We supply drive units to builders of automated guided vehicles, stackers and tow tractors. They want one complete, tested unit to bolt under a frame, plug in and run: a steerable drive wheel module that carries its load, drives, steers and brakes. Load decks are low, and the module turns among batteries and frame rails, so height and swept space matter. It works two shifts indoors, stopping and starting, at 0 to 40 °C, in dust and on floors that are sometimes wet. After power-up the vehicle must know the steering angle without a homing run.

The vehicle holds the battery, servo driver, fuses and stop relay; its harness comes down from above the module. Builders keep no gear specialists, so the module arrives greased and set.

We turn, mill, cut and grind gears, cut and weld sheet, paint and assemble. Foundries, forges, moulders, heat treaters and catalogue suppliers are close by.

| Need | Target or limit |
|---|---|
| Volume | 600 a year |
| Works cost | at most 2,400 euros |
| Wheel | 250 mm diameter, carries 8,000 N |
| Vehicle moved | 800 kg at 1.0 m/s or more |
| Wheel torque, short-time | 119 N m |
| Steering torque, short-time | 254 N m |
| Steering | at least ±100°, at least 80°/s |
| Supply | 48 V; 750 W traction, 400 W steering |
| Power lost | stops within 0.5 m on the level, holds on a 10 % ramp |
| Floor to frame | at most 350 mm |
| Swept radius | at most 260 mm |
| Floor clearance, all but the tread | at least 15 mm |
| Mass | at most 65 kg |
| Frame interface | flat face, 8 × M10 on a 238 mm circle |

---

**What the floor asks of the drives**

1. **Traction ratio.** A 750 W servo at 3,000 rpm gives 2.39 N m, and twice that at peak. With 95 % efficiency, 119 N m needs a ratio of at least 119 / (4.78 × 0.95) = 26. At 1.0 m/s a 250 mm wheel turns at 76 rpm, so the ratio may be at most 39. I take 34.08: 88 rpm, 1.15 m/s, 77 N m sustained and 155 N m at peak.

2. **Steering ratio.** Turning at standstill scrubs a tread about 72 mm wide: 0.7 × 8,000 × 0.072 / 4 ≈ 100 N m. The stated 254 N m covers that. A 400 W servo gives 1.27 N m, 2.54 at peak; with 90 % efficiency the ratio must lie between 111 for torque and 225 for 80°/s. I take 200.3: 90°/s, 229 N m sustained and 458 N m at peak.

**Keeping it low**

3. **The traction motor lies on the wheel's axis.** Stood above the wheel, a 140 mm motor already makes 250 + 140 = 390 mm, over the limit. Upright beside the wheel it fits, but needs a bevel stage that must be shimmed, which works against the cost aim. Lying down, its face sits 8 mm past the tread's middle, inside a hollow spigot. That saves 60 mm of length against a motor outside the clamp ring.

4. **Two spur stages share one 77 mm centre distance.** A 13-tooth pinion drives 64 teeth; a second 13-tooth pinion drives a 90-tooth internal gear in the wheel. The motion goes out to a countershaft and back to the wheel's axis with four toothed parts. A two-stage planetary hub needs planets, carriers and pins in each stage. All teeth are module 2; the pinions are shifted by 0.35 against undercut.

5. **The wheel hangs from one side.** The other side stays open for wheel and motor. Two 61828 bearings sit on a 140 mm spigot, the first centred under the tread, so it takes nearly all 8 kN. With a dynamic rating of about 39 kN, (39 / 8)³ = 116 million turns, some 22,000 h at full speed. The second, 28 mm away, resists tilting. A chosen shim under the clamp ring sets about 2 kN of preload. At the spigot's root the moment is 8,000 × 0.0325 = 260 N m, about 1 MPa on a 146/108 mm section, so an opening for the pinion is affordable there. The iron rim has a radius of 106 mm, under 19 mm of rubber. Taken as a bed of springs of 50 MPa, the tread sinks by s, where 8,000 = 4/3 × 72 × 50 / 19 × √250 × s^1.5; s is 1.6 mm. A 108 mm rim, 17 mm off the floor, would leave only 0.5 mm for wear. Here the wheel may wear by 2 mm, to 246 mm diameter, and is then changed. Over the internal gear the rim's wall is 5 mm thick and carries 25 / 72 of the load, 2,780 N, at 12.5 mm from its root. If only the 40 mm in contact bore that, the stress would be 6 × 2,780 × 12.5 / (40 × 5²) = 210 MPa, so the core is of ductile iron and the grooves that key the tread stay clear of this wall. Every turn repeats that stress, at a corner still drawn sharp: its radius and the iron's grade must come from a fatigue sum before release.

**Turning under load with the middle left open**

6. **A ball slewing ring carries the housing.** A kingpin with two bearings would fill the axis where the harness comes down. The ring has 36 balls of 12 mm on a 200 mm circle. The load gives 8,000 / (36 × sin 45°) = 314 N a ball. Hard braking adds 2,180 N × 0.297 m = 648 N m, or about 510 N on the worst ball.

7. **The steering drive hangs beside the wheel.** On top of the plate it would reach 282 + 124 + 108 = 514 mm. Below, it ends 38 mm above the floor. A bought 49:1 planetary reducer turns a 23-tooth pinion round the fixed ring's 94 teeth, module 3. Peak tooth load is 458 / 0.141 / cos 20° = 3.5 kN; the reducer is ordered with taper rollers for 4.5 kN.

8. **Angle and limits.** An absolute multiturn encoder has its own gear on the ring. Software keeps ±120°. Just beyond, a striker under the ring trips inductive switches at 0.8 mm distance; at ±132° it meets a 10 mm pin.

**Stopping without power**

9. **The brake sits on the first pinion's shaft, at motor speed.** Stopping 800 kg from 1.15 m/s in 0.5 m takes 1,060 N, or 132 N m at the wheel but only 3.9 N m here. The ramp takes 2.9 N m. A spring-applied 8 N m brake covers both. It also sets the worst load on the traction gears: 8 × 34.08 = 273 N m, or 3,030 N on teeth 19 mm wide. With a form factor of 3 that is 3 × 3,030 / (19 × 2) = 240 MPa; case-hardened 16MnCr5 endures about 430. The softer internal gear's flanks have yet to be calculated for pitting.

**Grease in, cables out**

10. **One casting holds the gears.** The ductile iron housing combines gear room, bearing seats, spigot and brake boss. A weldment would need many joints made grease-tight and stress relief before boring; at 600 a year a pattern pays back. Its top is open so the large gear can drop in, and the 12 mm S235 plate closes it.

11. **Separate grease sumps.** Gear box and wheel each hold semi-fluid grease. Lip seals guard the wheel, motor and brake; O-rings seal the cap, adapter, brake flange and spigot, and the plate gets flange sealant.

12. **One connector on the steering axis.** The vehicle's harness twists there instead of swinging. A slip ring would allow endless turning, but must pass 40 A peaks and costs more than ±100° justifies. The loom leaves through a window behind the housing's shelf, large enough for every plug, so it is made on the bench.

**How the pieces are made**

- Housing: sand cast, milled; wheel seats finished last.
- Wheel core: sand-cast ductile iron, both bearing seats turned in one chucking. Polyurethane rubber of 92 Shore A is cured on it.
- Shafts and large gear: 16MnCr5, turned, hobbed, case hardened, ground.
- Internal gear: 42CrMo4 bought at 30 HRC, so no quench distorts the cut teeth.
- Slewing rings: 42CrMo4, races hardened and ground. Steering pinion: 42CrMo4, hobbed, hardened.
- Plate: laser cut, drilled, milled, painted. Wheel shim: laser cut.
- Adapter, brake flange, clamp ring, cap and washer: turned.
- Bought: motors, reducer, brake, encoder, switches, bearings, balls, seals, connector and plugs.

**Order of assembly**

1. Press the wear sleeve onto the housing and the 6007 into it. Lower in the large gear; press the countershaft through it with the bearing's inner ring supported. Fit the 16008, shim, circlip and cap.
2. Pass the pinion shaft in through the spigot; fit its bearing and circlip.
3. Build the wheel with gear, bearings and seals; slide it on, choose the shim, fit the clamp ring.
4. Screw motor to adapter, push both in, and fix them from the brake side.
5. Fit brake flange, brake, plugs and breather, then the plate with sealant.
6. Hang the steering drive and encoder; fit switches, connector and loom.
7. Bolt on the slewing ring, then fit the steering pinion.
8. Fill with grease, set the switches and zero, run both axes.

**Check against the brief**

- Volume: processes suit 600 a year.
- Cost: not costed; quotes and shop hours must be added up against 2,400 euros before release. Spur gears, one casting, a catalogue reducer and no slip ring serve it.
- Wheel: met, 250 mm. Load of 8,000 N: met by calculation for the wheel bearings and spigot; the rim's fatigue is still open; slewing ring, plate and tread are to be tested.
- Speed: met, 1.15 m/s.
- Wheel torque 119 N m: met short-time, 155 at peak; only 77 is sustained.
- Steering torque 254 N m: met short-time, 458 at peak; 229 is sustained.
- Steering: met, ±120° and 90°/s.
- Supply: met for the motors, 48 V, 750 W and 400 W. Open for the brake, angle encoder and switches: they need 24 V, 1.2 A from the vehicle, which the brief doesn't list. The buyer must be asked; failing that, a 48/24 V converter must be added.
- Ramp: met by calculation, 8 N m against 2.9 needed. Stop: 8 N m against 3.9 needed. That brakes in about 0.24 m and leaves 0.22 s for the brake to close; the distance is to be tested.
- Floor to frame: met, 311 mm.
- Swept radius: met, 232 mm at the plate's tail.
- Floor clearance: not yet shown. It is 19 mm under the wheel's iron rim with the tread new and unloaded, and 19 − 1.6 − 2 = 15.4 mm under load at the wear limit of 246 mm diameter. The 0.4 mm to spare hangs on the assumed 50 MPa. The squeeze is to be tested under load; if it exceeds 2 mm, the wear limit must shrink. The limit comes long before the 19 mm tread is spent; how many hours the 2 mm last is to be tested too.
- Mass: met on an estimate of 56 kg; to be weighed.
- Frame interface: met, 8 × M10 on a 238 mm circle in the ring's flat face.
- Angle at power-up: met by the absolute encoder.
- Dust, wet floors and temperature: to be tested.

Trade-offs I accept: to change a wheel, the module leaves the vehicle and the steering drive and traction motor come off, because they stand in the way. Opening the gear box means renewing its sealant. The brake works through every traction gear, so an emergency stop loads them harder than driving does.

design.py (build123d, millimetres) builds the pieces and their assembly, and ends with product, the parts list, where each made piece names the folder of its shop programs. Its other words: bodies: what moves as one, the first standing still; joins: how the copies of a body hold; joints: a tree, each at 0 in the pose drawn; couples: gears, screws, belts and cables; cables: drawn only; order: each copy with the way it comes from, and how far; show: about six seconds of the product at work; stands: false if it is held, hung or bolted down; mounted: what a wall, door or bench holds; planet: wheels on a carrier; part_of: the larger machine; in_place: wound, tied or threaded where it sits; carries: the load of its use; yearly: how many are made in a year; spec: the ratings, loads, sizes and flows of such a product; drives: what moves each axis; unit: two parts of one bought reducer or screw; tolerances: datums, sizes and fits that matter, by piece. Part 1 of 3:

FILE: design.py
"""Horizontal steerable AGV drive wheel module: 250 mm wheel, 750 W traction servo, 400 W steering servo."""
import math

from build123d import *


# ---------------------------------------------------------------- general
PITCH = {3: 0.5, 4: 0.7, 5: 0.8, 6: 1, 8: 1.25, 10: 1.5}
TAP_DRILL = {3: 2.5, 4: 3.3, 5: 4.2, 6: 5, 8: 6.8, 10: 8.5}
CLEARANCE = {3: 3.4, 4: 4.5, 5: 5.5, 6: 6.6, 8: 9, 10: 11}
CAP_HEAD = {3: 5.5, 4: 7, 5: 8.5, 6: 10, 8: 13}
COUNTERBORE = {4: 8, 5: 9.5, 6: 11, 8: 14}
HEX_KEY = {3: 2.5, 4: 3, 5: 4, 6: 5, 8: 6, 10: 8}
COUNTERSUNK_KEY = {4: 2.5, 5: 3, 6: 4, 10: 6}
COUNTERSUNK_HEAD = 2.24  # times the thread, ISO 10642
KEYS = {5: (5, 3, 2.3), 6: (6, 3.5, 2.8), 8: (7, 4, 3.3), 10: (8, 5, 3.3)}  # DIN 6885 by width: height, depth in the shaft, depth in the hub
LEAD_IN = 0.5
EDGE_BREAK = 0.5  # on cut edges that a hand meets
SLIP = 0.04  # off the diameter of a pilot
SEAT = 0.01  # on the diameter of a shaft in a ball bearing, k6
DRAFT = 1
BACKLASH = 0.1  # off each tooth
PRESSURE_ANGLE = 20

# ---------------------------------------------------------------- wheel
# Stations along the wheel's axis count from the middle of the tread; the brake is at the negative end.
WHEEL_R, WHEEL_HALF = 125, 42
TREAD_EDGE = (5, 4)  # bevel: radial, axial
RIM_R, RIM_BORE_R = 106, 101
RIM_GROOVES, RIM_GROOVE = (0, 24), (6, 1.5)  # width and depth; they key the tread, clear of the thin wall over the gear
# Two 61828 stand back to back on a rib of the core, the first under the middle of the tread. A shim under the clamp ring is chosen for 2 kN of preload.
WHEEL_BEARING, WHEEL_BALL = (140, 175, 18), 10
WHEEL_BEARING_AT, WHEEL_RIB = -9, 10
WHEEL_RIB_AT = WHEEL_BEARING_AT + WHEEL_BEARING[2]
WHEEL_BEARING_2_AT = WHEEL_RIB_AT + WHEEL_RIB
WHEEL_RIB_R, WHEEL_RELIEF_R = 83, 93.5
WHEEL_HUB_R, WHEEL_HUB_END, HUB_SEAL = 104, 50, (150, 180, 12)  # on the motor's side
CLAMP_RING_AT, CLAMP_RING_END, CLAMP_RING_BORE_R = WHEEL_BEARING_2_AT + WHEEL_BEARING[2], 52, 55
SPIGOT_RING, SPIGOT_RING_AT, WHEEL_SHIM = (140, 2), 40, (115, 139, 0.5)
SPIGOT_SCREW_R, SPIGOT_THREAD = 63.5, 11  # 6 x M5
WHEEL_SEAL, WHEEL_SEAL_AT, WEAR_SLEEVE = (192, 202, 7), -39.5, (191, 192, 8)
SLEEVE_PRESS = 0.09  # on the diameter of the wear sleeve's seat
GEAR_SCREWS, GEAR_SCREW_R, GEAR_SCREW_LENGTH, GEAR_THREAD = 10, 96.8, 40, 11  # M4

# ---------------------------------------------------------------- traction gears: 64/13 x 90/13 = 34.08
MODULE, PINION_TEETH, LARGE_TEETH, INTERNAL_TEETH, SHIFT = 2, 13, 64, 90, 0.35
CENTRES = MODULE * (PINION_TEETH + LARGE_TEETH) / 2
PINION_TIP_R = MODULE * (PINION_TEETH / 2 + 1 + SHIFT)
LARGE_TIP_R = MODULE * (LARGE_TEETH / 2 + 1 - SHIFT)
INTERNAL_TIP_R = 89
INTERNAL_FROM, INTERNAL_TO = -31, -11
GEAR_SCREW_START = 180 / INTERNAL_TEETH  # each screw stands behind a tooth
GEAR_PIN, GEAR_PIN_DEPTH, GEAR_PIN_START = (4, 16), 9, GEAR_SCREW_START + 4 * 360 / INTERNAL_TEETH
GEAR_SCREW_SEAT = INTERNAL_TO - (GEAR_THREAD - 2) + GEAR_SCREW_LENGTH
LARGE_FROM, LARGE_TO, LARGE_HUB_TO, LARGE_BORE, LARGE_HUB_R = -80, -65, -62, 36, 25
NECK_R = 11  # run-out of the hob
INNER_BEARING, OUTER_BEARING = (35, 62, 14), (40, 68, 9)  # 6007 and 16008: the first passes freely through the seat of the second
INNER_BEARING_TO = LARGE_HUB_TO + INNER_BEARING[2]
COLLAR_FROM, COLLAR_R = -82, 23
OUTER_BEARING_AT = COLLAR_FROM - OUTER_BEARING[2]
SHIM, BORE_CLIP, BORE_GROOVE_R, BORE_GROOVE = (55, 0.5), 2.5, 35.5, 2.65  # DIN 988 55 and DIN 472 68
COUNTER_TEETH_FROM = -30
COUNTER_KEY = (10, 16)
SHAFT_BEARING, SHAFT_BEARING_AT = (17, 35, 10), -96  # 6003
SHAFT_SHOULDER = SHAFT_BEARING_AT + SHAFT_BEARING[2]
SHAFT_TEETH = (-81, -63)  # both ends stay clear of the gear room's cast walls
SOCKET_FROM, SOCKET_TO, SOCKET_D, SOCKET_FLOOR, SOCKET_DRILL = -47, -19, 32, -44, 18
SOCKET_RELIEF = (6, 13)  # chip room of the broach: width, radius
HUB_FROM, HUB_TO, HUB_BORE, SHAFT_END = -133, -115, 15, -137
HUB_KEY = (5, 14)
SHAFT_GROOVE, HUB_GROOVE_D, BEARING_GROOVE_D = 1.1, 14.3, 16.2  # DIN 471 15 and 17

# ---------------------------------------------------------------- housing, about the wheel's axis
HOUSING_TOP, TOP_STOCK = 145, 3  # the mill breaks the edge of the faced top
BOX_BACK, BOX_FACE, BOSS_FACE, SHELF_END = -44, -100, -104, 35
BOX_SIDE = [(78, HOUSING_TOP), (87, 92), (77, 53), (63, 30), (22, -6)]  # x, z down one side
BOX_ROUNDS = (6, 20, 30)
FACET = (76, 14)  # corner facets: half width left on the face, depth at the shoulder
SHELF_R, SHELF_EDGE = 130, 106
RIB_GROOVES, RIB_FIRST, RIB_PITCH, RIB_GROOVE = 6, 49, 16.5, (112, 10, 3)  # length, height, depth
BOSS_R, CAP_BOSS_R, WAIST = 33, 37, 48
CAP_D, CAP_RECESS = 70, 7
DISC_R, DISC_LIP, DISC_BACK, DISC_CROWN = 99, -41, -32.5, -49
SPIGOT_ROOT_R, SPIGOT_END, SPIGOT_BORE_R = 73, 44, 56
DIMPLE, DIMPLE_R, DIMPLE_ANGLES, DIMPLE_TURN, DIMPLE_FLOOR = (22, 8), 72, (195, 225), 35, -44.3  # two a side in the disc
ADAPTER_D, ADAPTER_PLAY, ADAPTER_FROM, MOTOR_FACE = 108, 0.1, -28, -8
ADAPTER_SCREW_R, ADAPTER_SCREW_SEAT = 47, -40  # M6
ADAPTER_SCREWS = [(-ADAPTER_SCREW_R, 0), (0, -ADAPTER_SCREW_R), (ADAPTER_SCREW_R, 0)]  # x, z
ADAPTER_SEAL, ADAPTER_RING, FACE_GROOVE = (32, 45, 7), (60, 2), (3, 1.5)
ROOM_FROM, ROOM_TO, ROOM_R, ROOM_PINION_R = -83, -61, 68, 20  # the gear room, open at the top
PINION_HOLE_R, PINION_HOLE_END, INNER_RELIEF_R, SHAFT_HOLE_R = 16.5, -8.5, 24, 14
PINION_HOLE_WIDE = 45  # lets a fork from the wheel's side back the 6007's inner ring while the countershaft is pressed
TOP_SCREWS = [(side * 63, y) for y in (25, -27, -91.5) for side in (-1, 1)]  # M10
TOP_THREAD = 22
DOWELS, DOWEL, DOWEL_DEPTH = [(-63, 0), (63, 0)], (8, 20), 11
FLANGE_SCREW_R, FLANGE_THREAD = 24, 12  # 4 x M5
PORT_Y, PORT_D, PORT_DEPTH = -72, 10, 18  # M10 x 1: breather and level plug in the far side, drain under the boss
BREATHER_Z, LEVEL_Z = 122, 13  # the grease then covers the first mesh
WHEEL_PORT_R, WHEEL_PORT_ANGLE = 82, -65  # fills the wheel to 10 mm over the internal gear's tips
SIDE_CLIP_Y, SIDE_CLIP_Z, SIDE_CLIP_THREAD = -60, 72, 9  # holds the brake's coupling on the far side

# ---------------------------------------------------------------- brake, size 08
FLANGE_R, FLANGE_FACE = 54, -114
FLANGE_SEAL, FLANGE_RING, FLANGE_GROOVE = (17, 30, 7), (37, 1.5), (2, 1.15)  # they keep the grease from the linings
BRAKE_R, BRAKE_FACE, BRAKE_BORE_R, BRAKE_SCREW_R, BRAKE_SCREW_SEAT = 51, -159, 18, 45, -151
BRAKE_SCREW_START = 270
DISC_THICK, ARMATURE, AIR_GAP, LINING = 7, 7, 0.2, (30.5, 39.5)
MAGNET_FACE = FLANGE_FACE - DISC_THICK - AIR_GAP - ARMATURE
COIL, SPRING_POCKET, SLEEVE_D, BRAKE_HUB_AF = (24, 38, 20), (7, 18), 8, 26
BAND_END = -127
LEAD_ANGLE, LEAD_AT = 238, -149

# ---------------------------------------------------------------- plate; heights count from its top
PLATE_THICK, PLATE_R = 12, 160
TAIL_END, TAIL_HALF, TAIL_ROUND = 218, 105, 44
RECESS = 1  # locates the inner ring
SHAFT_PASS, PILOT_SEAT = 44, 3.5  # for the reducer: hole for its shaft, depth of the seat for its pilot
PLATE_UNDER = WHEEL_R + HOUSING_TOP  # metal on metal; anaerobic flange sealant round the gear room
PLATE_TOP = PLATE_UNDER + PLATE_THICK
CONNECTOR_FLANGE, CONNECTOR_PITCH, CONNECTOR_BARREL, CONNECTOR_BODY = (62, 3), 52, (40, 17), (42, 10.5)  # on the steering axis
WINDOW, WINDOW_END, WINDOW_ROUND, WINDOW_EDGE = 44, 64, 8, 1  # the loom's way: over the housing's shelf and down behind it; it also drains the ring

# ---------------------------------------------------------------- slewing ring and steering gears: 94/23 x 49 = 200.3
RING_MODULE, RING_TEETH, STEER_TEETH, STAGE_RATIO = 3, 94, 23, 7
RING_TIP_R, STEER_TIP_R = RING_MODULE * (RING_TEETH / 2 + 1), RING_MODULE * (STEER_TEETH / 2 + 1)
STEER_CENTRES = RING_MODULE * (RING_TEETH + STEER_TEETH) / 2
STEER_ANGLE, STEER_RANGE = 135, 120  # the range is kept by the driver and two limit switches
STEER_STOP, STOP_PIN, STOP_PIN_TOP = 132, (10, 16), 5  # beyond it the striker meets a pin, with the switch still covered
STOP_PIN_HOLE = STOP_PIN[0] - 0.02  # a through hole: only the press holds the m6 pin
RING_UNDER, RING_TEETH_TO, RING_TOP, RING_COLLAR_R, TOOTH_EDGE = 6, 26, 29, 134, 2
TOOTH_BREAK = 0.3  # the mill breaks both ends of each tooth after hobbing
RING_BOLTS, RING_BOLT_R, RING_BOLT_START = 8, 119, 35  # M10, the face for the vehicle
INNER_BORE_R, INNER_TOP, INNER_BOLT_R, INNER_BOLT_START, INNER_BOLT_SEAT = 66, 26, 77.5, 10, 14  # M8
RACE_R, RACE_Z, RACE_GAP, BALL, BALLS = 100, 15, 1, 12, 36
GROOVE_R, GROOVE_ARC, CONTACT_ANGLE = 6.02, 6.24, 45  # pointed arches: reach at the four contacts, radius of the flanks
INNER_R, OUTER_BORE_R = RACE_R - RACE_GAP, RACE_R + RACE_GAP
BALL_SPACER = (11.8, 5)
SEAL_GROOVES, SEAL_GROOVE, SEAL_LIP = (2.5, 22.5), (2, 2.5), 4  # width, depth
PLUG_ANGLE, PLUG_D, PLUG_END_R, PLUG_GROOVE_AT, PLUG_PIN_R, PLUG_PIN = 257.5, 13, 97, 99.5, 82, (4, 26)
NIPPLE_ANGLE, NIPPLE_THREAD, GREASE_WAY = 212.5, 8, 3
SWITCH_GAP = 0.8  # under the striker, set with a feeler gauge: the switches stay tripped as its screws' sockets pass
STRIKER_ANGLE, STRIKER, STRIKER_SCREW, STRIKER_THREAD = 237.5, (16, 30, RING_UNDER - SWITCH_GAP), 8, 9
SWITCH_ANGLES = [STRIKER_ANGLE + side * (STEER_RANGE + 8) for side in (1, -1)]
SWITCH_LENGTH = 35
STEER_FROM, STEER_TO = 3, 21
STEER_BORE, STEER_HUB_R, STEER_KEY = 25, 20, (8, 25)  # the hub reaches down through the plate
WASHER_D, WASHER_THICK = 42, 2.5

# ---------------------------------------------------------------- servos, 80 frame; heights count from the flange
SERVO, SERVO_CORNER_R, SERVO_PILOT, SERVO_SCREW_R, SERVO_FLANGE = 80, 52, (70, 3), 45, 8
SERVO_RELIEF, SERVO_END_PLATE, SERVO_CAP = 26, 10, (70, 20)
SERVO_RIBS = (12, 17, 22)
SERVO_SEAM, SERVO_NOTCH = 0.5, (3, 4, 18)  # pry notch in the flange: width, height, place
TRACTION_MOTOR, TRACTION_SHAFT, TRACTION_KEY = 120, (19, 35), (6, 22)
STEER_MOTOR, STEER_SHAFT = 88, (14, 30)
STATOR, ROTOR_R, JOURNAL_R, SERVO_BEARING = (21, 34), 20.5, 10, (21, 10)
TRACTION_BLOCK, STEER_BLOCK, BLOCK_LID = (10, 38), (21, 48, 28), 5
TRACTION_SOCKETS = [(x, -SERVO / 2 - TRACTION_BLOCK[0], 16 - TRACTION_MOTOR) for x in (12, -15)]  # power, feedback
STEER_SOCKETS = [(-SERVO / 2 - STEER_BLOCK[0] / 2, side * 12, 6 + STEER_BLOCK[2] - STEER_MOTOR) for side in (-1, 1)]

# ---------------------------------------------------------------- plugs: thread, pitch, outside, height; each kind fits its own socket only
MOTOR_PLUG, STEERING_PLUG, FEEDBACK_PLUG = (22, 1.5, 26, 16), (16, 1, 20, 15), (12, 1, 18, 15)
ENCODER_PLUG, SWITCH_PLUG, BRAKE_PLUG = (12, 1, 15, 15), (8, 1, 10, 15), (10, 1, 13, 18)
SOCKET_HEIGHT, BRAKE_SOCKET = 7, 24
TRACTION_PLUGS, STEER_PLUGS = (MOTOR_PLUG, FEEDBACK_PLUG), (STEERING_PLUG, FEEDBACK_PLUG)

# ---------------------------------------------------------------- planetary reducer, size 80; heights count from its face
REDUCER_R, REDUCER_BLACK, REDUCER_RING, REDUCER_CONE, REDUCER_LENGTH, ADAPTER_CORNER_R = 40, 81, 96, 105, 124, 54.5
REDUCER_PILOT, REDUCER_SCREW_R, REDUCER_COLLAR = (60, 3), 35, (30, 4)
REDUCER_SHAFT_END = PLATE_THICK + STEER_TO - 0.5
ANNULUS_R, SUN_R, PLANET_PLAY = 33, 5.5, 0.25  # pitch circles
CARRIER_R, PLANET_R = (ANNULUS_R + SUN_R) / 2, (ANNULUS_R - SUN_R) / 2 - PLANET_PLAY
OUTPUT_PLANETS, INPUT_PLANETS = (-62, -47), (-80.7, -68)
CLAMP_Z, CLAMP_OFFSET, CLAMP_R, ACCESS_D = -108, -16, 23, 13

# ---------------------------------------------------------------- angle encoder, 58 clamping flange
ENCODER_ANGLE, ENCODER_BODY, ENCODER_PILOT, ENCODER_SHAFT, ENCODER_SCREW_R = 107, (58, 42), (36, 10), (10, 18), 24
ENCODER_HUB, ENCODER_TEETH, ENCODER_HUB_R, ENCODER_FLAT = 0.5, (8, 16), 15, 4.5
ENCODER_SET_Z = (ENCODER_HUB + ENCODER_TEETH[0]) / 2

# ---------------------------------------------------------------- cable clips
CLIP_WALL, CLIP_WIDTH = 1.2, 10
CABLE_CLIP, LEAD_CLIP = 13, 4
CLIPS = [(CABLE_CLIP, (-44, 92), 30), (LEAD_CLIP, (74, 82), 55), (LEAD_CLIP, (94, 30), 10)]  # bore, loop's place, way the tab points
CLIP_TAB = 7


def polar(radius, angle):
    return radius * math.cos(math.radians(angle)), radius * math.sin(math.radians(angle))


def bolt_circle(radius, count, start=0):
    return [polar(radius, start + 360 * k / count) for k in range(count)]


def clip_screw(bore, at, way):
    reach = polar(bore / 2 + CLIP_WALL + CLIP_TAB, way)
    return at[0] + reach[0], at[1] + reach[1]


def around(centre, points):
    return [(centre[0] + x, centre[1] + y) for x, y in points]


STEER_AT, ENCODER_AT = polar(STEER_CENTRES, STEER_ANGLE), polar(STEER_CENTRES, ENCODER_ANGLE)
REDUCER_SCREWS = around(STEER_AT, bolt_circle(REDUCER_SCREW_R, 4, STEER_ANGLE + 45))
ENCODER_SCREWS = around(ENCODER_AT, bolt_circle(ENCODER_SCREW_R, 3, ENCODER_ANGLE))
CONNECTOR_SCREWS = [(x * CONNECTOR_PITCH / 2, y * CONNECTOR_PITCH / 2) for x in (-1, 1) for y in (-1, 1)]
CLIP_SCREWS = [clip_screw(*clip) for clip in CLIPS]
SWITCHES = [polar(RING_BOLT_R, angle) for angle in SWITCH_ANGLES]
STOP_REACH = math.degrees(math.asin((STRIKER[1] + STOP_PIN[0]) / 2 / RING_BOLT_R))
STOP_PINS = [polar(RING_BOLT_R, STRIKER_ANGLE + side * (STEER_STOP + STOP_REACH)) for side in (1, -1)]
INNER_BOLTS = bolt_circle(INNER_BOLT_R, RING_BOLTS, INNER_BOLT_START)
STRIKER_SCREWS = around(polar(RING_BOLT_R, STRIKER_ANGLE), bolt_circle(STRIKER_SCREW, 2, STRIKER_ANGLE + 90))
SERVO_SCREWS = bolt_circle(SERVO_SCREW_R, 4, 45)
FLANGE_SCREWS = bolt_circle(FLANGE_SCREW_R, 4)
BRAKE_SCREWS = bolt_circle(BRAKE_SCREW_R, 3, BRAKE_SCREW_START)
BRAKE_SPRINGS = bolt_circle(BRAKE_SCREW_R, 6)
WHEEL_SCREWS = bolt_circle(GEAR_SCREW_R, GEAR_SCREWS, GEAR_SCREW_START)
WHEEL_PINS = bolt_circle(GEAR_SCREW_R, 2, GEAR_PIN_START)
SPIGOT_SCREWS = bolt_circle(SPIGOT_SCREW_R, 6)


# ================================================================ sketches and cutters that several pieces share
def chamfered(points):
    """An outline of (x, y) corners; (x, y, c) is a corner broken by c."""
    out = []
    for k, point in enumerate(points):
        if len(point) == 2:
            out.append(point)
            continue
        for other in (points[k - 1], points[(k + 1) % len(points)]):
            share = point[2] / math.dist(point[:2], other[:2])
            out.append((point[0] + (other[0] - point[0]) * share, point[1] + (other[1] - point[1]) * share))
    return out


def section(points):
    """Half section (radius, height) of a round piece."""
    with BuildSketch(Plane.XZ) as half:
        Polygon(*chamfered(points), align=None)
    return half.sketch


def ring(inner, outer, low, high, edge=0):
    corners = [(inner, low), (outer, low), (outer, high), (inner, high)]
    return [(r, z, edge) if edge and r else (r, z) for r, z in corners]


def flank(module, count, shift, thinning, radius):
    """Half the angle that an involute tooth spans at this radius."""
    involute = lambda angle: math.tan(angle) - angle
    pressure, pitch_r = math.radians(PRESSURE_ANGLE), module * count / 2
    thick = module * (math.pi / 2 + 2 * shift * math.tan(pressure)) - thinning
    return math.degrees(thick / (2 * pitch_r) + involute(pressure) - involute(math.acos(min(1, pitch_r * math.cos(pressure) / radius))))


def teeth(module, count, shift=0, thinning=BACKLASH, root=None, tip=None):
    """Outline of a spur gear with a tooth on +X."""
    pitch_r = module * count / 2
    root, tip = root or pitch_r + module * (shift - 1.25), tip or pitch_r + module * (shift + 1)
    foot = max(root, pitch_r * math.cos(math.radians(PRESSURE_ANGLE)))
    side = [(r, flank(module, count, shift, thinning, r)) for r in (foot, 0.55 * foot + 0.45 * tip, tip)]
    rise, fall = ([polar(r, way * angle) for r, angle in side] for way in (-1, 1))
    start, end = polar(root, -side[0][1]), polar(root, side[0][1])
    with BuildLine() as tooth:
        if foot > root:
            Line(start, rise[0])
            Line(fall[0], end)
        ThreePointArc(*rise)
        ThreePointArc(rise[2], (tip, 0), fall[2])
        ThreePointArc(*fall)
        Line(end, polar(root, 360 / count - side[0][1]))
    with BuildSketch() as outline:
        make_face([edge.rotate(Axis.Z, 360 * k / count) for k in range(count) for edge in tooth.edges()])
    return outline.sketch


def cutter(points):
    with BuildPart() as tool:
        revolve(section(points), Axis.Z)
    return tool.part


def drilled(d, depth):
    """A blind hole down from z = 0 that ends in the drill's point."""
    return cutter([(0, 0), (d / 2, 0), (d / 2, -depth), (0, -depth - 0.3 * d)])


def drill_depth(d, thread):
    return thread + 2 * PITCH[d]


def tapped(d, thread):
    core, depth = TAP_DRILL[d] / 2, drill_depth(d, thread)
    return cutter([(0, 0), (d / 2, 0), (d / 2, -thread), (core, -thread), (core, -depth), (0, -depth - 0.6 * core)])


def countersunk(d, through, above=0):
    head, hole = COUNTERSUNK_HEAD * d / 2, CLEARANCE[d] / 2
    return cutter([(0, above), *([(head, above)] if above else []), (head, 0), (hole, hole - head), (hole, -through), (0, -through)])


def counterbored(d, seat, through, edge=0):
    wide, hole = COUNTERBORE[d] / 2, CLEARANCE[d] / 2
    mouth = [(wide + edge, 0), (wide, -edge)] if edge else [(wide, 0)]
    return cutter([(0, 0), *mouth, (wide, -seat), (hole, -seat), (hole, -through), (0, -through)])


def keyseat(shaft_d, key, middle):
    """The floor of a keyseat on the +X side of a shaft."""
    with BuildSketch(Plane.YZ.offset(shaft_d / 2 - KEYS[key[0]][1])) as floor:
        with Locations((0, middle)):
            SlotOverall(key[1], key[0], rotation=90)
    return floor.sketch


def keyway(bore, width, height):
    with BuildSketch(Plane.XY.offset(height)) as way:
        Rectangle(bore / 2 + KEYS[width][2], width, align=(Align.MIN, Align.CENTER))
    return way.sketch


def at_height(points, z):
    return [(x, y, z) for x, y in points]


UP = (Align.CENTER, Align.CENTER, Align.MIN)
DOWN = (Align.CENTER, Align.CENTER, Align.MAX)
ALONG_AXLE = Rot(-90, 0, 0)  # lays a round piece's Z along the wheel's axis


def station(y):
    """The plane across the wheel's axis at y, looking toward the brake; its axes are x and z."""
    return Plane.XZ.offset(-y)


# ================================================================ housing
def box_outline(top):
    """The gear box seen along the axle, where it is widest."""
    (x0, z0), (x1, z1) = BOX_SIDE[:2]
    side = [(x0 + (x1 - x0) * (top - z0) / (z1 - z0), top), *BOX_SIDE[1:]]
    with BuildSketch(station(BOX_BACK)) as outline:
        Polygon(*side[::-1], *[(-x, z) for x, z in side], align=None)
        for (x, z), radius in zip(BOX_SIDE[1:], BOX_ROUNDS):
            fillet(outline.vertices().filter_by(lambda v: abs(v.Y - z) < 0.01), radius)
    return outline.sketch


def box_side(face, y, z):
    """The plane of a face on the box's far side, counted from the top, at station y and height z; its normal points out, its X toward the brake."""
    (x0, z0), (x1, z1) = BOX_SIDE[face:face + 2]
    out, lean = Vector(z0 - z1, 0, x1 - x0).normalized(), math.tan(math.radians(DRAFT))
    at = Vector(x0 + (x1 - x0) * (z - z0) / (z1 - z0), y, z) - out * (BOX_BACK - y) * lean
    return Plane(at, x_dir=Vector(0, -1, 0) - out * lean, z_dir=out - Vector(0, lean, 0))


BREATHER_PORT, SIDE_CLIP = box_side(0, PORT_Y, BREATHER_Z), box_side(1, SIDE_CLIP_Y, SIDE_CLIP_Z)
SIDE_CLIP_SCREW = SIDE_CLIP.location * Pos(clip_screw(CABLE_CLIP, (0, 0), 0))
WHEEL_PORT = polar(WHEEL_PORT_R, WHEEL_PORT_ANGLE)
PLUG_PORTS = [box_side(3, PORT_Y, LEVEL_Z), Plane((0, PORT_Y, -BOSS_R - LEAD_IN), z_dir=(0, 0, -1)), Plane((WHEEL_PORT[0], BOX_BACK - 1.5, WHEEL_PORT[1]), z_dir=(0, -1, 0))]
SPIGOT_R, SLEEVE_SEAT_R = WHEEL_BEARING[0] / 2 - SLIP / 4, (WEAR_SLEEVE[0] + SLEEVE_PRESS) / 2


def housing_body(stock=0):
    """The casting's outer form. stock: left on the faces that are machined."""
    top, boss_face = HOUSING_TOP + TOP_STOCK, BOSS_FACE - stock
    boss = [(0, boss_face), (BOSS_R, boss_face), (BOSS_R + 1, DISC_CROWN - 5), (BOSS_R + 2.5, DISC_CROWN - 1.5), (BOSS_R + 6, DISC_CROWN)]
    if stock:
        end = SPIGOT_END + stock
        drum = [(DISC_R, BOX_BACK), (DISC_R - 0.4, DISC_BACK + stock), (SPIGOT_ROOT_R + stock + 3, DISC_BACK + stock),
                (SPIGOT_ROOT_R + stock + 0.5, DISC_BACK + stock + 3), (SPIGOT_R + stock + 1, end), (SPIGOT_BORE_R + 1.5, end), (SPIGOT_BORE_R, MOTOR_FACE),
                (ADAPTER_D / 2 - stock, MOTOR_FACE), (ADAPTER_D / 2 - stock - 0.5, ADAPTER_FROM + stock + 2), (ADAPTER_D / 2 - stock - 2.5, ADAPTER_FROM + stock), (0, ADAPTER_FROM + stock)]
    else:
        drum = [(DISC_R, BOX_BACK), (DISC_R, DISC_LIP, EDGE_BREAK), (SLEEVE_SEAT_R, DISC_LIP), (SLEEVE_SEAT_R, DISC_BACK, LEAD_IN), (SPIGOT_ROOT_R, DISC_BACK),
                (SPIGOT_ROOT_R, WHEEL_BEARING_AT), (SPIGOT_R, WHEEL_BEARING_AT), (SPIGOT_R, SPIGOT_END, 2 * LEAD_IN), (SPIGOT_BORE_R + 1.5, SPIGOT_END),
                (SPIGOT_BORE_R, MOTOR_FACE), (ADAPTER_D / 2, MOTOR_FACE), (ADAPTER_D / 2, ADAPTER_FROM), (0, ADAPTER_FROM)]
    with BuildPart() as body:
        extrude(box_outline(top), amount=BOX_BACK - BOX_FACE, taper=DRAFT)
        # facets on the two front corners
        with BuildSketch():
            Polygon((FACET[0], BOX_FACE), (BOX_SIDE[1][0] + 1, BOX_FACE), (BOX_SIDE[1][0] + 1, BOX_FACE + FACET[1] + 1), align=None)
            mirror(about=Plane.YZ)
        extrude(amount=top, mode=Mode.SUBTRACT)
        # grooves between the ribs
        with BuildSketch(station(BOX_FACE)):
            with Locations(*[(0, RIB_FIRST + k * RIB_PITCH) for k in range(RIB_GROOVES)]):
                RectangleRounded(*RIB_GROOVE[:2], 2)
        extrude(amount=-RIB_GROOVE[2], taper=15, mode=Mode.SUBTRACT)
        # cap boss and its waist down to the brake boss
        with BuildSketch(station(BOX_FACE + 5)) as pad:
            with Locations((0, CENTRES)):
                Circle(CAP_BOSS_R + 0.5)
            Rectangle(WAIST, CENTRES, align=(Align.CENTER, Align.MIN))
            fillet(pad.vertices().filter_by(lambda v: 1 < v.Y < CENTRES and abs(v.X) < CAP_BOSS_R - 1), 12)
        extrude(amount=BOX_FACE + 5 - boss_face, taper=3)
        # shelf over the wheel
        with BuildSketch(station(BOX_BACK)):
            add(station(BOX_BACK).to_local_coords(box_outline(top)))
            with Locations((0, SHELF_EDGE)):
                Rectangle(2 * SHELF_R, top, align=(Align.CENTER, Align.MIN), mode=Mode.INTERSECT)
            Circle(SHELF_R, mode=Mode.SUBTRACT)
        extrude(amount=BOX_BACK - SHELF_END, taper=DRAFT)
        # brake boss, disc and hollow spigot
        add(ALONG_AXLE * cutter(boss + drum))
        with BuildSketch(station(DIMPLE_FLOOR)):
            for angle in DIMPLE_ANGLES:
                with Locations(polar(DIMPLE_R, angle)):
                    SlotOverall(*DIMPLE, rotation=angle + DIMPLE_TURN)
            mirror(about=Plane.YZ)
        extrude(amount=DIMPLE_FLOOR - DISC_CROWN, taper=-15, mode=Mode.SUBTRACT)
        if not stock:
            split(bisect_by=Plane.XY.offset(HOUSING_TOP), keep=Keep.BOTTOM)
    return body.part


def gear_room(top):
    """The cored room of the first stage."""
    with BuildPart() as room:
        with BuildSketch(station(ROOM_TO)) as outline:
            with Locations((0, CENTRES)):
                Circle(ROOM_R)
                Rectangle(2 * ROOM_R, top - CENTRES, align=(Align.CENTER, Align.MIN))
            Circle(ROOM_PINION_R)
            fillet(outline.vertices().filter_by(lambda v: 1 < v.Y < ROOM_PINION_R and abs(v.X) > 1), 5)
        extrude(amount=ROOM_TO - ROOM_FROM)
        fillet(room.edges().filter_by(lambda e: abs(e.start_point().Y - e.end_point().Y) < 0.01 and e.center().Z < top - 0.01), 3)
        add(ALONG_AXLE * cutter(ring(0, ROOM_PINION_R - 1, ROOM_TO - 5, ADAPTER_FROM + 20)))
    return room.part


BORE_CLIP_AT = OUTER_BEARING_AT - SHIM[1] - BORE_CLIP
CAP_FLOOR = BOSS_FACE + CAP_RECESS
FRONT_SEAT_R, BACK_SEAT_R, BACK_LEAD_IN = (OUTER_BEARING[1] - SEAT) / 2, (INNER_BEARING[1] - SEAT) / 2, 1.5  # K7
COUNTER_BORE = [(0, BOSS_FACE), (CAP_D / 2 + LEAD_IN, BOSS_FACE), (CAP_D / 2, BOSS_FACE + LEAD_IN), (CAP_D / 2, CAP_FLOOR), (FRONT_SEAT_R + LEAD_IN, CAP_FLOOR), (FRONT_SEAT_R, CAP_FLOOR + LEAD_IN),
                (FRONT_SEAT_R, BORE_CLIP_AT), (BORE_GROOVE_R, BORE_CLIP_AT), (BORE_GROOVE_R, BORE_CLIP_AT + BORE_GROOVE), (FRONT_SEAT_R, BORE_CLIP_AT + BORE_GROOVE),
                (FRONT_SEAT_R, ROOM_TO - 1), (BACK_SEAT_R + BACK_LEAD_IN + 1, ROOM_TO - 1), (BACK_SEAT_R, ROOM_TO + BACK_LEAD_IN),
                (BACK_SEAT_R, INNER_BEARING_TO), (INNER_RELIEF_R, INNER_BEARING_TO), (INNER_RELIEF_R, INNER_BEARING_TO + 1), (0, INNER_BEARING_TO + 1)]
SHAFT_BORE = [(0, BOSS_FACE), (SHAFT_BEARING[1] / 2 + LEAD_IN, BOSS_FACE), (SHAFT_BEARING[1] / 2, BOSS_FACE + LEAD_IN), (SHAFT_BEARING[1] / 2, SHAFT_SHOULDER),
              (SHAFT_HOLE_R, SHAFT_SHOULDER), (SHAFT_HOLE_R, ROOM_FROM + 2), (0, ROOM_FROM + 2)]


def boss_edge(body):
    return body.faces().filter_by(Plane.XZ).sort_by(Axis.Y)[0].outer_wire()


def make_housing():
    with BuildPart() as housing:
        add(housing_body())
        chamfer(boss_edge(housing.part).edges(), EDGE_BREAK)
        add(gear_room(HOUSING_TOP + 5), mode=Mode.SUBTRACT)
        add(Pos(0, 0, CENTRES) * ALONG_AXLE * cutter(COUNTER_BORE), mode=Mode.SUBTRACT)
        add(ALONG_AXLE * cutter(SHAFT_BORE), mode=Mode.SUBTRACT)
        with BuildSketch(station(PINION_HOLE_END)):
            with Locations((0, CENTRES)):
                SlotOverall(PINION_HOLE_WIDE, 2 * PINION_HOLE_R)
        extrude(amount=PINION_HOLE_END - INNER_BEARING_TO, mode=Mode.SUBTRACT)
        with Locations(ALONG_AXLE), Locations(*at_height(SPIGOT_SCREWS, SPIGOT_END)):
            add(tapped(5, SPIGOT_THREAD), mode=Mode.SUBTRACT)
        with Locations(*at_height(TOP_SCREWS, HOUSING_TOP)):
            add(tapped(10, TOP_THREAD), mode=Mode.SUBTRACT)
        with Locations(*at_height(DOWELS, HOUSING_TOP)):
            add(drilled(DOWEL[0], DOWEL_DEPTH + 1), mode=Mode.SUBTRACT)
        with Locations(station(BOSS_FACE)), Locations(*FLANGE_SCREWS):
            add(tapped(5, FLANGE_THREAD), mode=Mode.SUBTRACT)
        with Locations(station(DISC_CROWN - 1)), Locations(*ADAPTER_SCREWS):
            add(counterbored(6, ADAPTER_SCREW_SEAT - DISC_CROWN + 1, ADAPTER_FROM - DISC_CROWN + 1), mode=Mode.SUBTRACT)
        with Locations(*[port.offset(1) for port in (BREATHER_PORT, *PLUG_PORTS)]):
            Cylinder(PORT_D / 2, PORT_DEPTH, align=DOWN, mode=Mode.SUBTRACT)
        with Locations(SIDE_CLIP_SCREW):
            add(tapped(4, SIDE_CLIP_THREAD), mode=Mode.SUBTRACT)
    return housing.part


CAP_RING, RING_GROOVE = (66, 2), (2.5, 1.6)  # groove for a cord of 2: width, depth
CAP_R, CAP_FACE, CAP_SPIGOT_R = CAP_D / 2 - SLIP, BOSS_FACE + 0.2, 32  # a slip fit, caught between the circlip and the brake flange
CAP_GROOVE_AT, CAP_GROOVE_R = CAP_FACE + 3, CAP_D / 2 - RING_GROOVE[1]
CAP_PULLER, CAP_PULLER_THREAD = (-26, 0), 5  # M4 to draw it out, behind the brake flange
CAP = [(0, CAP_FACE), (CAP_R, CAP_FACE, 0.3), (CAP_R, CAP_FLOOR - 0.3, 1), (CAP_SPIGOT_R, CAP_FLOOR - 0.3), (CAP_SPIGOT_R, BORE_CLIP_AT, LEAD_IN), (0, BORE_CLIP_AT)]


def ring_groove(inner, outer, middle):
    return ring(inner, outer, middle - RING_GROOVE[0] / 2, middle + RING_GROOVE[0] / 2)


def make_cap():
    with BuildPart() as cap:
        revolve(section(CAP), Axis.Z)
        revolve(section(ring_groove(CAP_GROOVE_R, CAP_R + 1, CAP_GROOVE_AT)), Axis.Z, mode=Mode.SUBTRACT)
        add(Pos(*CAP_PULLER, CAP_FACE) * Rot(180, 0, 0) * tapped(4, CAP_PULLER_THREAD), mode=Mode.SUBTRACT)
    return cap.part


# ================================================================ wheel
WHEEL_SEAT_R = WHEEL_BEARING[1] / 2 - 2 * SEAT  # N7: the load goes round the outer rings
HUB_SEAL_R, HUB_SEAL_AT = HUB_SEAL[1] / 2, WHEEL_HUB_END - HUB_SEAL[2]
WHEEL_CORE = [(RIM_BORE_R, -WHEEL_HALF, LEAD_IN), (RIM_R, -WHEEL_HALF, EDGE_BREAK), (RIM_R, WHEEL_HALF, EDGE_BREAK), (WHEEL_HUB_R, WHEEL_HALF), (WHEEL_HUB_R, WHEEL_HUB_END, 1), (HUB_SEAL_R, WHEEL_HUB_END, 1),
              (HUB_SEAL_R, HUB_SEAL_AT), (WHEEL_SEAT_R, HUB_SEAL_AT, LEAD_IN), (WHEEL_SEAT_R, WHEEL_BEARING_2_AT), (WHEEL_RIB_R, WHEEL_BEARING_2_AT), (WHEEL_RIB_R, WHEEL_RIB_AT),
              (WHEEL_SEAT_R, WHEEL_RIB_AT), (WHEEL_SEAT_R, WHEEL_BEARING_AT, LEAD_IN), (WHEEL_RELIEF_R, WHEEL_BEARING_AT), (WHEEL_RELIEF_R, INTERNAL_TO), (RIM_BORE_R, INTERNAL_TO)]
RIM_KEYS = [ring(RIM_R - RIM_GROOVE[1], RIM_R + 1, z - RIM_GROOVE[0] / 2, z + RIM_GROOVE[0] / 2) for z in RIM_GROOVES]


def make_wheel_core():
    with BuildPart() as core:
        revolve(section(WHEEL_CORE), Axis.Z)
        for groove in RIM_KEYS:
            revolve(section(groove), Axis.Z, mode=Mode.SUBTRACT)
        with Locations(*at_height(WHEEL_SCREWS, WHEEL_HUB_END)):
            add(counterbored(4, WHEEL_HUB_END - GEAR_SCREW_SEAT, WHEEL_HUB_END - INTERNAL_TO, EDGE_BREAK), mode=Mode.SUBTRACT)
        for point in WHEEL_PINS:
            add(Pos(*point, INTERNAL_TO) * Rot(180, 0, 0) * drilled(GEAR_PIN[0], GEAR_PIN_DEPTH), mode=Mode.SUBTRACT)
    return core.part


def make_tread():
    edge_r, edge_z = WHEEL_R - TREAD_EDGE[0], WHEEL_HALF - LEAD_IN - TREAD_EDGE[1]
    side = [(RIM_R, WHEEL_HALF - EDGE_BREAK), (RIM_R - EDGE_BREAK, WHEEL_HALF), (RIM_R, WHEEL_HALF), (edge_r, WHEEL_HALF - LEAD_IN), (WHEEL_R, edge_z)]
    with BuildPart() as tread:
        with BuildSketch(Plane.XZ) as half:
            Polygon(*[(r, -z) for r, z in side], *side[::-1], align=None)
            fillet(half.vertices().filter_by(lambda v: v.X > RIM_R + 1), 3)
        revolve(axis=Axis.Z)
        for groove in RIM_KEYS:
            revolve(section(groove), Axis.Z)
    return tread.part


INTERNAL_ROOT_R = MODULE * (INTERNAL_TEETH / 2 + 1.25 + SHIFT)
INTERNAL_R = RIM_BORE_R - SLIP / 2
INTERNAL_BLANK = ring(INTERNAL_TIP_R, INTERNAL_R, INTERNAL_FROM, INTERNAL_TO, LEAD_IN)


def internal_gaps():
    return teeth(MODULE, INTERNAL_TEETH, SHIFT, -BACKLASH, INTERNAL_TIP_R - 0.2, INTERNAL_ROOT_R)


def make_internal_gear():
    with BuildPart() as gear:
        revolve(section(INTERNAL_BLANK), Axis.Z)
        extrude(internal_gaps(), amount=INTERNAL_FROM, mode=Mode.SUBTRACT)
        with Locations(*at_height(WHEEL_SCREWS, INTERNAL_TO)):
            add(tapped(4, GEAR_THREAD), mode=Mode.SUBTRACT)
        with Locations(*at_height(WHEEL_PINS, INTERNAL_TO)):
            add(drilled(GEAR_PIN[0], GEAR_PIN_DEPTH), mode=Mode.SUBTRACT)
    return gear.part


CLAMP_PILOT_R, CLAMP_LAND_R, CLAMP_FLOOR = WHEEL_BEARING[0] / 2 + SLIP / 2, HUB_SEAL[0] / 2, SPIGOT_END + WHEEL_SHIM[2]
CLAMP_RING = [(CLAMP_PILOT_R, CLAMP_RING_AT, LEAD_IN), (CLAMP_LAND_R, CLAMP_RING_AT, 1.5), (CLAMP_LAND_R, CLAMP_RING_END, LEAD_IN), (CLAMP_RING_BORE_R, CLAMP_RING_END, LEAD_IN),
              (CLAMP_RING_BORE_R, CLAMP_FLOOR), (CLAMP_PILOT_R, CLAMP_FLOOR)]
CLAMP_GROOVE_R = WHEEL_BEARING[0] / 2 + RING_GROOVE[1]


def make_clamp_ring():
    """Holds the wheel on the spigot and preloads its bearings; the hub's seal runs on its rim."""
    with BuildPart() as clamp:
        revolve(section(CLAMP_RING), Axis.Z)
        revolve(section(ring_groove(CLAMP_PILOT_R - 1, CLAMP_GROOVE_R, SPIGOT_RING_AT)), Axis.Z, mode=Mode.SUBTRACT)
        with Locations(*at_height(SPIGOT_SCREWS, CLAMP_RING_END)):
            add(countersunk(5, CLAMP_RING_END - CLAMP_FLOOR), mode=Mode.SUBTRACT)
    return clamp.part


def make_wheel_shim():
    with BuildPart() as shim:
        with BuildSketch():
            Circle(WHEEL_SHIM[1] / 2)
            Circle(WHEEL_SHIM[0] / 2, mode=Mode.SUBTRACT)
            with Locations(*SPIGOT_SCREWS):
                Circle(CLEARANCE[5] / 2, mode=Mode.SUBTRACT)
        extrude(amount=WHEEL_SHIM[2])
    return shim.part


# ================================================================ traction gearing
JOURNAL, FRONT_JOURNAL = (INNER_BEARING[0] + SEAT) / 2, (OUTER_BEARING[0] + SEAT) / 2
GEAR_SEAT_R = LARGE_BORE / 2 - SLIP / 4
COUNTERSHAFT = [(0, OUTER_BEARING_AT), (FRONT_JOURNAL, OUTER_BEARING_AT, LEAD_IN), (FRONT_JOURNAL, COLLAR_FROM), (COLLAR_R, COLLAR_FROM), (COLLAR_R, LARGE_FROM), (GEAR_SEAT_R, LARGE_FROM),
                (GEAR_SEAT_R, LARGE_HUB_TO - LEAD_IN), (JOURNAL, LARGE_HUB_TO), (JOURNAL, INNER_BEARING_TO, 1), (NECK_R, INNER_BEARING_TO, 1.5),
                (NECK_R, COUNTER_TEETH_FROM), (PINION_TIP_R, COUNTER_TEETH_FROM), (PINION_TIP_R, INTERNAL_TO, LEAD_IN), (0, INTERNAL_TO)]
COUNTER_KEY_AT = (LARGE_FROM + LARGE_HUB_TO) / 2


def tooth_gaps(module, count, shift, low):
    """What the hob takes away, on a plane at the height low."""
    with BuildSketch(Plane.XY.offset(low)) as gaps:
        Circle(module * (count / 2 + 2 + shift))
        add(teeth(module, count, shift, tip=module * (count / 2 + 1.05 + shift)), mode=Mode.SUBTRACT)
    return gaps.sketch


def make_countershaft():
    with BuildPart() as shaft:
        revolve(section(COUNTERSHAFT), Axis.Z)
        extrude(tooth_gaps(MODULE, PINION_TEETH, SHIFT, COUNTER_TEETH_FROM), amount=INTERNAL_TO - COUNTER_TEETH_FROM, mode=Mode.SUBTRACT)
        extrude(keyseat(LARGE_BORE, COUNTER_KEY, COUNTER_KEY_AT), amount=KEYS[COUNTER_KEY[0]][0], mode=Mode.SUBTRACT)
    return shaft.part


LARGE_GEAR = [(LARGE_BORE / 2, LARGE_FROM, 1.5), (LARGE_TIP_R, LARGE_FROM), (LARGE_TIP_R, LARGE_TO), (LARGE_HUB_R, LARGE_TO), (LARGE_HUB_R, LARGE_HUB_TO), (LARGE_BORE / 2, LARGE_HUB_TO, 0.3)]


def make_large_gear():
    with BuildPart() as gear:
        revolve(section(LARGE_GEAR), Axis.Z)
        extrude(tooth_gaps(MODULE, LARGE_TEETH, -SHIFT, LARGE_FROM), amount=LARGE_TO - LARGE_FROM, mode=Mode.SUBTRACT)
        extrude(keyway(LARGE_BORE, COUNTER_KEY[0], LARGE_FROM), amount=LARGE_HUB_TO - LARGE_FROM, mode=Mode.SUBTRACT)
    return gear.part


HUB_SEAT_R, SHAFT_JOURNAL, SOCKET_BORE_R = HUB_BORE / 2 - SLIP / 4, (SHAFT_BEARING[0] + SEAT) / 2, TRACTION_SHAFT[0] / 2
PINION_SHAFT = [(0, SHAFT_END), (HUB_SEAT_R, SHAFT_END, LEAD_IN), (HUB_SEAT_R, HUB_TO), (SHAFT_JOURNAL, HUB_TO, LEAD_IN), (SHAFT_JOURNAL, SHAFT_SHOULDER),
                (NECK_R - 0.5, SHAFT_SHOULDER), (NECK_R - 0.5, SHAFT_TEETH[0]), (PINION_TIP_R, SHAFT_TEETH[0], LEAD_IN), (PINION_TIP_R, SHAFT_TEETH[1]), (NECK_R, SHAFT_TEETH[1]),
                (NECK_R, SOCKET_FROM), (SOCKET_D / 2, SOCKET_FROM), (SOCKET_D / 2, SOCKET_TO, 1), (SOCKET_BORE_R, SOCKET_TO, LEAD_IN), (SOCKET_BORE_R, SOCKET_FLOOR), (SOCKET_DRILL / 2, SOCKET_FLOOR), (0, SOCKET_FLOOR - 0.3 * SOCKET_DRILL)]
SHAFT_GROOVES = [(HUB_GROOVE_D / 2, HUB_FROM - SHAFT_GROOVE), (BEARING_GROOVE_D / 2, SHAFT_BEARING_AT - SHAFT_GROOVE)]
HUB_KEY_AT = (HUB_FROM + HUB_TO) / 2


def make_pinion_shaft():
    with BuildPart() as shaft:
        revolve(section(PINION_SHAFT), Axis.Z)
        for radius, z in SHAFT_GROOVES:
            revolve(section(ring(radius, NECK_R, z, z + SHAFT_GROOVE)), Axis.Z, mode=Mode.SUBTRACT)
        revolve(section(ring(0, SOCKET_RELIEF[1], SOCKET_FLOOR, SOCKET_FLOOR + SOCKET_RELIEF[0])), Axis.Z, mode=Mode.SUBTRACT)
        extrude(tooth_gaps(MODULE, PINION_TEETH, SHIFT, SHAFT_TEETH[0]), amount=SHAFT_TEETH[1] - SHAFT_TEETH[0], mode=Mode.SUBTRACT)
        extrude(keyseat(HUB_BORE, HUB_KEY, HUB_KEY_AT), amount=KEYS[HUB_KEY[0]][0], mode=Mode.SUBTRACT)
        extrude(keyway(TRACTION_SHAFT[0], TRACTION_KEY[0], SOCKET_FLOOR + 1), amount=SOCKET_TO - SOCKET_FLOOR, mode=Mode.SUBTRACT)
    return shaft.part


ADAPTER_R, ADAPTER_SEAL_TO, PILOT_FLOOR = (ADAPTER_D - ADAPTER_PLAY) / 2, ADAPTER_FROM + ADAPTER_SEAL[2], MOTOR_FACE - SERVO_PILOT[1] - 0.5
ADAPTER = [(ADAPTER_SEAL[1] / 2, ADAPTER_FROM, LEAD_IN), (ADAPTER_R, ADAPTER_FROM, 1), (ADAPTER_R, MOTOR_FACE, LEAD_IN), (SERVO_PILOT[0] / 2, MOTOR_FACE, LEAD_IN),
           (SERVO_PILOT[0] / 2, PILOT_FLOOR), (SOCKET_D / 2 + 2, PILOT_FLOOR), (SOCKET_D / 2 + 2, ADAPTER_SEAL_TO), (ADAPTER_SEAL[1] / 2, ADAPTER_SEAL_TO)]
ADAPTER_HOLES = [(x, -z) for x, z in ADAPTER_SCREWS]
FACE_GROOVE_R = sum(ADAPTER_RING) / 2


def make_motor_adapter():
    """Takes an 80 frame servo: pilot 70, 4 x M5 on 90."""
    with BuildPart() as adapter:
        revolve(section(ADAPTER), Axis.Z)
        revolve(section(ring(FACE_GROOVE_R - FACE_GROOVE[0] / 2, FACE_GROOVE_R + FACE_GROOVE[0] / 2, ADAPTER_FROM, ADAPTER_FROM + FACE_GROOVE[1])), Axis.Z, mode=Mode.SUBTRACT)
        with Locations(*SERVO_SCREWS):
            Hole(5 / 2)
        with Locations(*ADAPTER_HOLES):
            Hole(6 / 2)
    return adapter.part


FLANGE_PILOT_R, FLANGE_SEAL_AT, FLANGE_GROOVE_R = SHAFT_BEARING[1] / 2 - SLIP / 2, -106, sum(FLANGE_RING) / 2
FLANGE_PILOT_END = SHAFT_BEARING_AT - 0.1  # short of the bearing, so that the flange seats on its O-ring

BRAKE_FLANGE = [(SHAFT_BEARING[0] / 2 + 1.5, FLANGE_FACE), (FLANGE_R, FLANGE_FACE, LEAD_IN), (FLANGE_R, BOSS_FACE, LEAD_IN), (FLANGE_PILOT_R, BOSS_FACE), (FLANGE_PILOT_R, FLANGE_PILOT_END, LEAD_IN),
                (FLANGE_SEAL[1] / 2, FLANGE_PILOT_END, LEAD_IN), (FLANGE_SEAL[1] / 2, FLANGE_SEAL_AT), (SHAFT_BEARING[0] / 2 + 1.5, FLANGE_SEAL_AT)]


def make_brake_flange():
    """The brake's friction face, 3 x M5 on 90; its pilot holds the outer ring of the 6003."""
    with BuildPart() as flange:
        revolve(section(BRAKE_FLANGE), Axis.Z)
        revolve(section(ring(FLANGE_GROOVE_R - FLANGE_GROOVE[0] / 2, FLANGE_GROOVE_R + FLANGE_GROOVE[0] / 2, BOSS_FACE - FLANGE_GROOVE[1], BOSS_FACE)), Axis.Z, mode=Mode.SUBTRACT)
        with Locations(*BRAKE_SCREWS):
            Hole(5 / 2)
        with Locations(Plane.XY.offset(FLANGE_FACE).rotated((180, 0, 0))), Locations(*FLANGE_SCREWS):
            add(countersunk(5, BOSS_FACE - FLANGE_FACE), mode=Mode.SUBTRACT)
    return flange.part


# ================================================================ plate and slewing ring
def plate_outline():
    reach = math.hypot(TAIL_END, TAIL_HALF)
    tangent = math.degrees(math.atan2(TAIL_HALF, TAIL_END) + math.acos(PLATE_R / reach))
    with BuildSketch() as outline:
        with BuildLine():
            ThreePointArc(polar(PLATE_R, tangent), (-PLATE_R, 0), polar(PLATE_R, -tangent))
            Polyline(polar(PLATE_R, -tangent), (TAIL_END, -TAIL_HALF), (TAIL_END, TAIL_HALF), polar(PLATE_R, tangent))
        make_face()
        fillet(outline.vertices().group_by(Axis.X)[-1], TAIL_ROUND)
    return outline.sketch.rotate(Axis.Z, STEER_ANGLE)


def screw_seat(point):
    """Height of the plate's top at a point: the recess or the face around it."""
    return -RECESS if math.hypot(*point) < INNER_R else 0


def window():
    with BuildSketch() as opening:
        with Locations((0, WINDOW_END)):
            RectangleRounded(WINDOW, WINDOW_END + WINDOW / 2, WINDOW_ROUND, align=(Align.CENTER, Align.MAX))
    return opening.sketch


def make_plate():
    with BuildPart() as plate:
        extrude(plate_outline(), amount=-PLATE_THICK)
        chamfer(plate.edges().filter_by(Plane.XY), EDGE_BREAK)
        Cylinder(INNER_R + SLIP, RECESS, align=DOWN, mode=Mode.SUBTRACT)
        for d, places in ((10, TOP_SCREWS), (6, REDUCER_SCREWS), (4, ENCODER_SCREWS)):
            with Locations(*[(*point, screw_seat(point)) for point in places]):
                add(countersunk(d, PLATE_THICK), mode=Mode.SUBTRACT)
        for d, places in ((SHAFT_PASS, [STEER_AT]), (ENCODER_PILOT[0], [ENCODER_AT]), (DOWEL[0] + 0.02, DOWELS), (STOP_PIN_HOLE, STOP_PINS), (8, INNER_BOLTS + SWITCHES), (4, CLIP_SCREWS + CONNECTOR_SCREWS)):
            with Locations(*places):
                Hole(d / 2)
        with Locations((*STEER_AT, -PLATE_THICK)):
            Cylinder(REDUCER_PILOT[0] / 2, PILOT_SEAT, align=UP, mode=Mode.SUBTRACT)
        extrude(window(), amount=-PLATE_THICK, mode=Mode.SUBTRACT)
        underside = plate.faces().filter_by(Plane.XY).sort_by(Axis.Z)[0]
        chamfer(underside.inner_wires().sort_by_distance((0, 0, -PLATE_THICK))[0].edges(), WINDOW_EDGE)
    return plate.part


def race():
    with BuildSketch(Plane.XZ) as groove:
        for k, centre in enumerate(around((RACE_R, RACE_Z), bolt_circle(GROOVE_ARC - GROOVE_R, 4, CONTACT_ANGLE))):
            with Locations(centre):
                Circle(GROOVE_ARC, mode=Mode.INTERSECT if k else Mode.ADD)
    return groove.sketch


OUTER_RING = [(OUTER_BORE_R, RING_UNDER, LEAD_IN), (RING_TIP_R, RING_UNDER, EDGE_BREAK), (RING_TIP_R, RING_TEETH_TO, TOOTH_EDGE), (RING_COLLAR_R, RING_TEETH_TO), (RING_COLLAR_R, RING_TOP, LEAD_IN), (OUTER_BORE_R, RING_TOP, LEAD_IN)]
RING_HOLES = bolt_circle(RING_BOLT_R, RING_BOLTS, RING_BOLT_START)


def make_outer_ring():
    with BuildPart() as outer:
        revolve(section(OUTER_RING), Axis.Z)
        revolve(race(), Axis.Z, mode=Mode.SUBTRACT)
        with Locations(*at_height(RING_HOLES, RING_TOP)):
            CounterSinkHole(10 / 2, 10 / 2 + EDGE_BREAK, counter_sink_angle=90)
        for point in STRIKER_SCREWS:
            add(Pos(*point, RING_UNDER) * Rot(180, 0, 0) * tapped(5, STRIKER_THREAD), mode=Mode.SUBTRACT)
        extrude(tooth_gaps(RING_MODULE, RING_TEETH, 0, RING_UNDER), amount=RING_TEETH_TO - RING_UNDER, mode=Mode.SUBTRACT)
    return outer.part


INNER_RING = ring(INNER_BORE_R, INNER_R, -RECESS, INNER_TOP, LEAD_IN)


def radial(angle, radius):
    """A plane at the race's height whose normal points to the steering axis."""
    return Plane((*polar(radius, angle), RACE_Z), x_dir=(0, 0, 1), z_dir=(*polar(-1, angle), 0))


def make_inner_ring():
    with BuildPart() as inner:
        revolve(section(INNER_RING), Axis.Z)
        revolve(race(), Axis.Z, mode=Mode.SUBTRACT)
        for z in SEAL_GROOVES:
            revolve(section(ring(INNER_R - SEAL_GROOVE[1], RACE_R, z, z + SEAL_GROOVE[0])), Axis.Z, mode=Mode.SUBTRACT)
        with Locations(*at_height(INNER_BOLTS, INNER_TOP)):
            add(counterbored(8, INNER_TOP - INNER_BOLT_SEAT, INNER_TOP + RECESS, EDGE_BREAK), mode=Mode.SUBTRACT)
        with Locations(radial(PLUG_ANGLE, RACE_R)):
            Cylinder(PLUG_D / 2, RACE_R - INNER_BORE_R + 1, align=UP, mode=Mode.SUBTRACT)
        with Locations(polar(PLUG_PIN_R, PLUG_ANGLE)):
            Hole(PLUG_PIN[0] / 2)
        with Locations(radial(NIPPLE_ANGLE, INNER_BORE_R - 1)):
            add(tapped(6, NIPPLE_THREAD + 1), mode=Mode.SUBTRACT)
            Cylinder(GREASE_WAY / 2, RACE_R - INNER_BORE_R, align=DOWN, mode=Mode.SUBTRACT)
    return inner.part


PLUG_R, PLUG_FROM = PLUG_D / 2 - SLIP / 4, INNER_BORE_R + LEAD_IN
PLUG = [(0, PLUG_FROM), (PLUG_R, PLUG_FROM, 0.3), (PLUG_R, PLUG_END_R), (0, PLUG_END_R)]


def make_filling_plug():
    """Closes the hole that the balls go in by; Z is the ring's radius, X the ring's axis."""
    with BuildPart() as plug:
        revolve(section(PLUG), Axis.Z)
        with Locations((0, 0, PLUG_GROOVE_AT)):
            Cylinder(BALL / 2, 2 * PLUG_D, rotation=(90, 0, 0), mode=Mode.SUBTRACT)
        with Locations((0, 0, PLUG_PIN_R)):
            Cylinder(PLUG_PIN[0] / 2 + 0.01, 2 * PLUG_D, rotation=(0, 90, 0), mode=Mode.SUBTRACT)
    return plug.part


STRIKER_ROUND = 3


def make_striker():
    with BuildPart() as striker:
        with BuildSketch():
            RectangleRounded(*STRIKER[:2], STRIKER_ROUND)
        extrude(amount=-STRIKER[2])
        with Locations((0, -STRIKER_SCREW), (0, STRIKER_SCREW)):
            add(countersunk(5, STRIKER[2]), mode=Mode.SUBTRACT)
    return striker.part


# ================================================================ steering gears
STEER_HUB = REDUCER_COLLAR[1] - PLATE_THICK
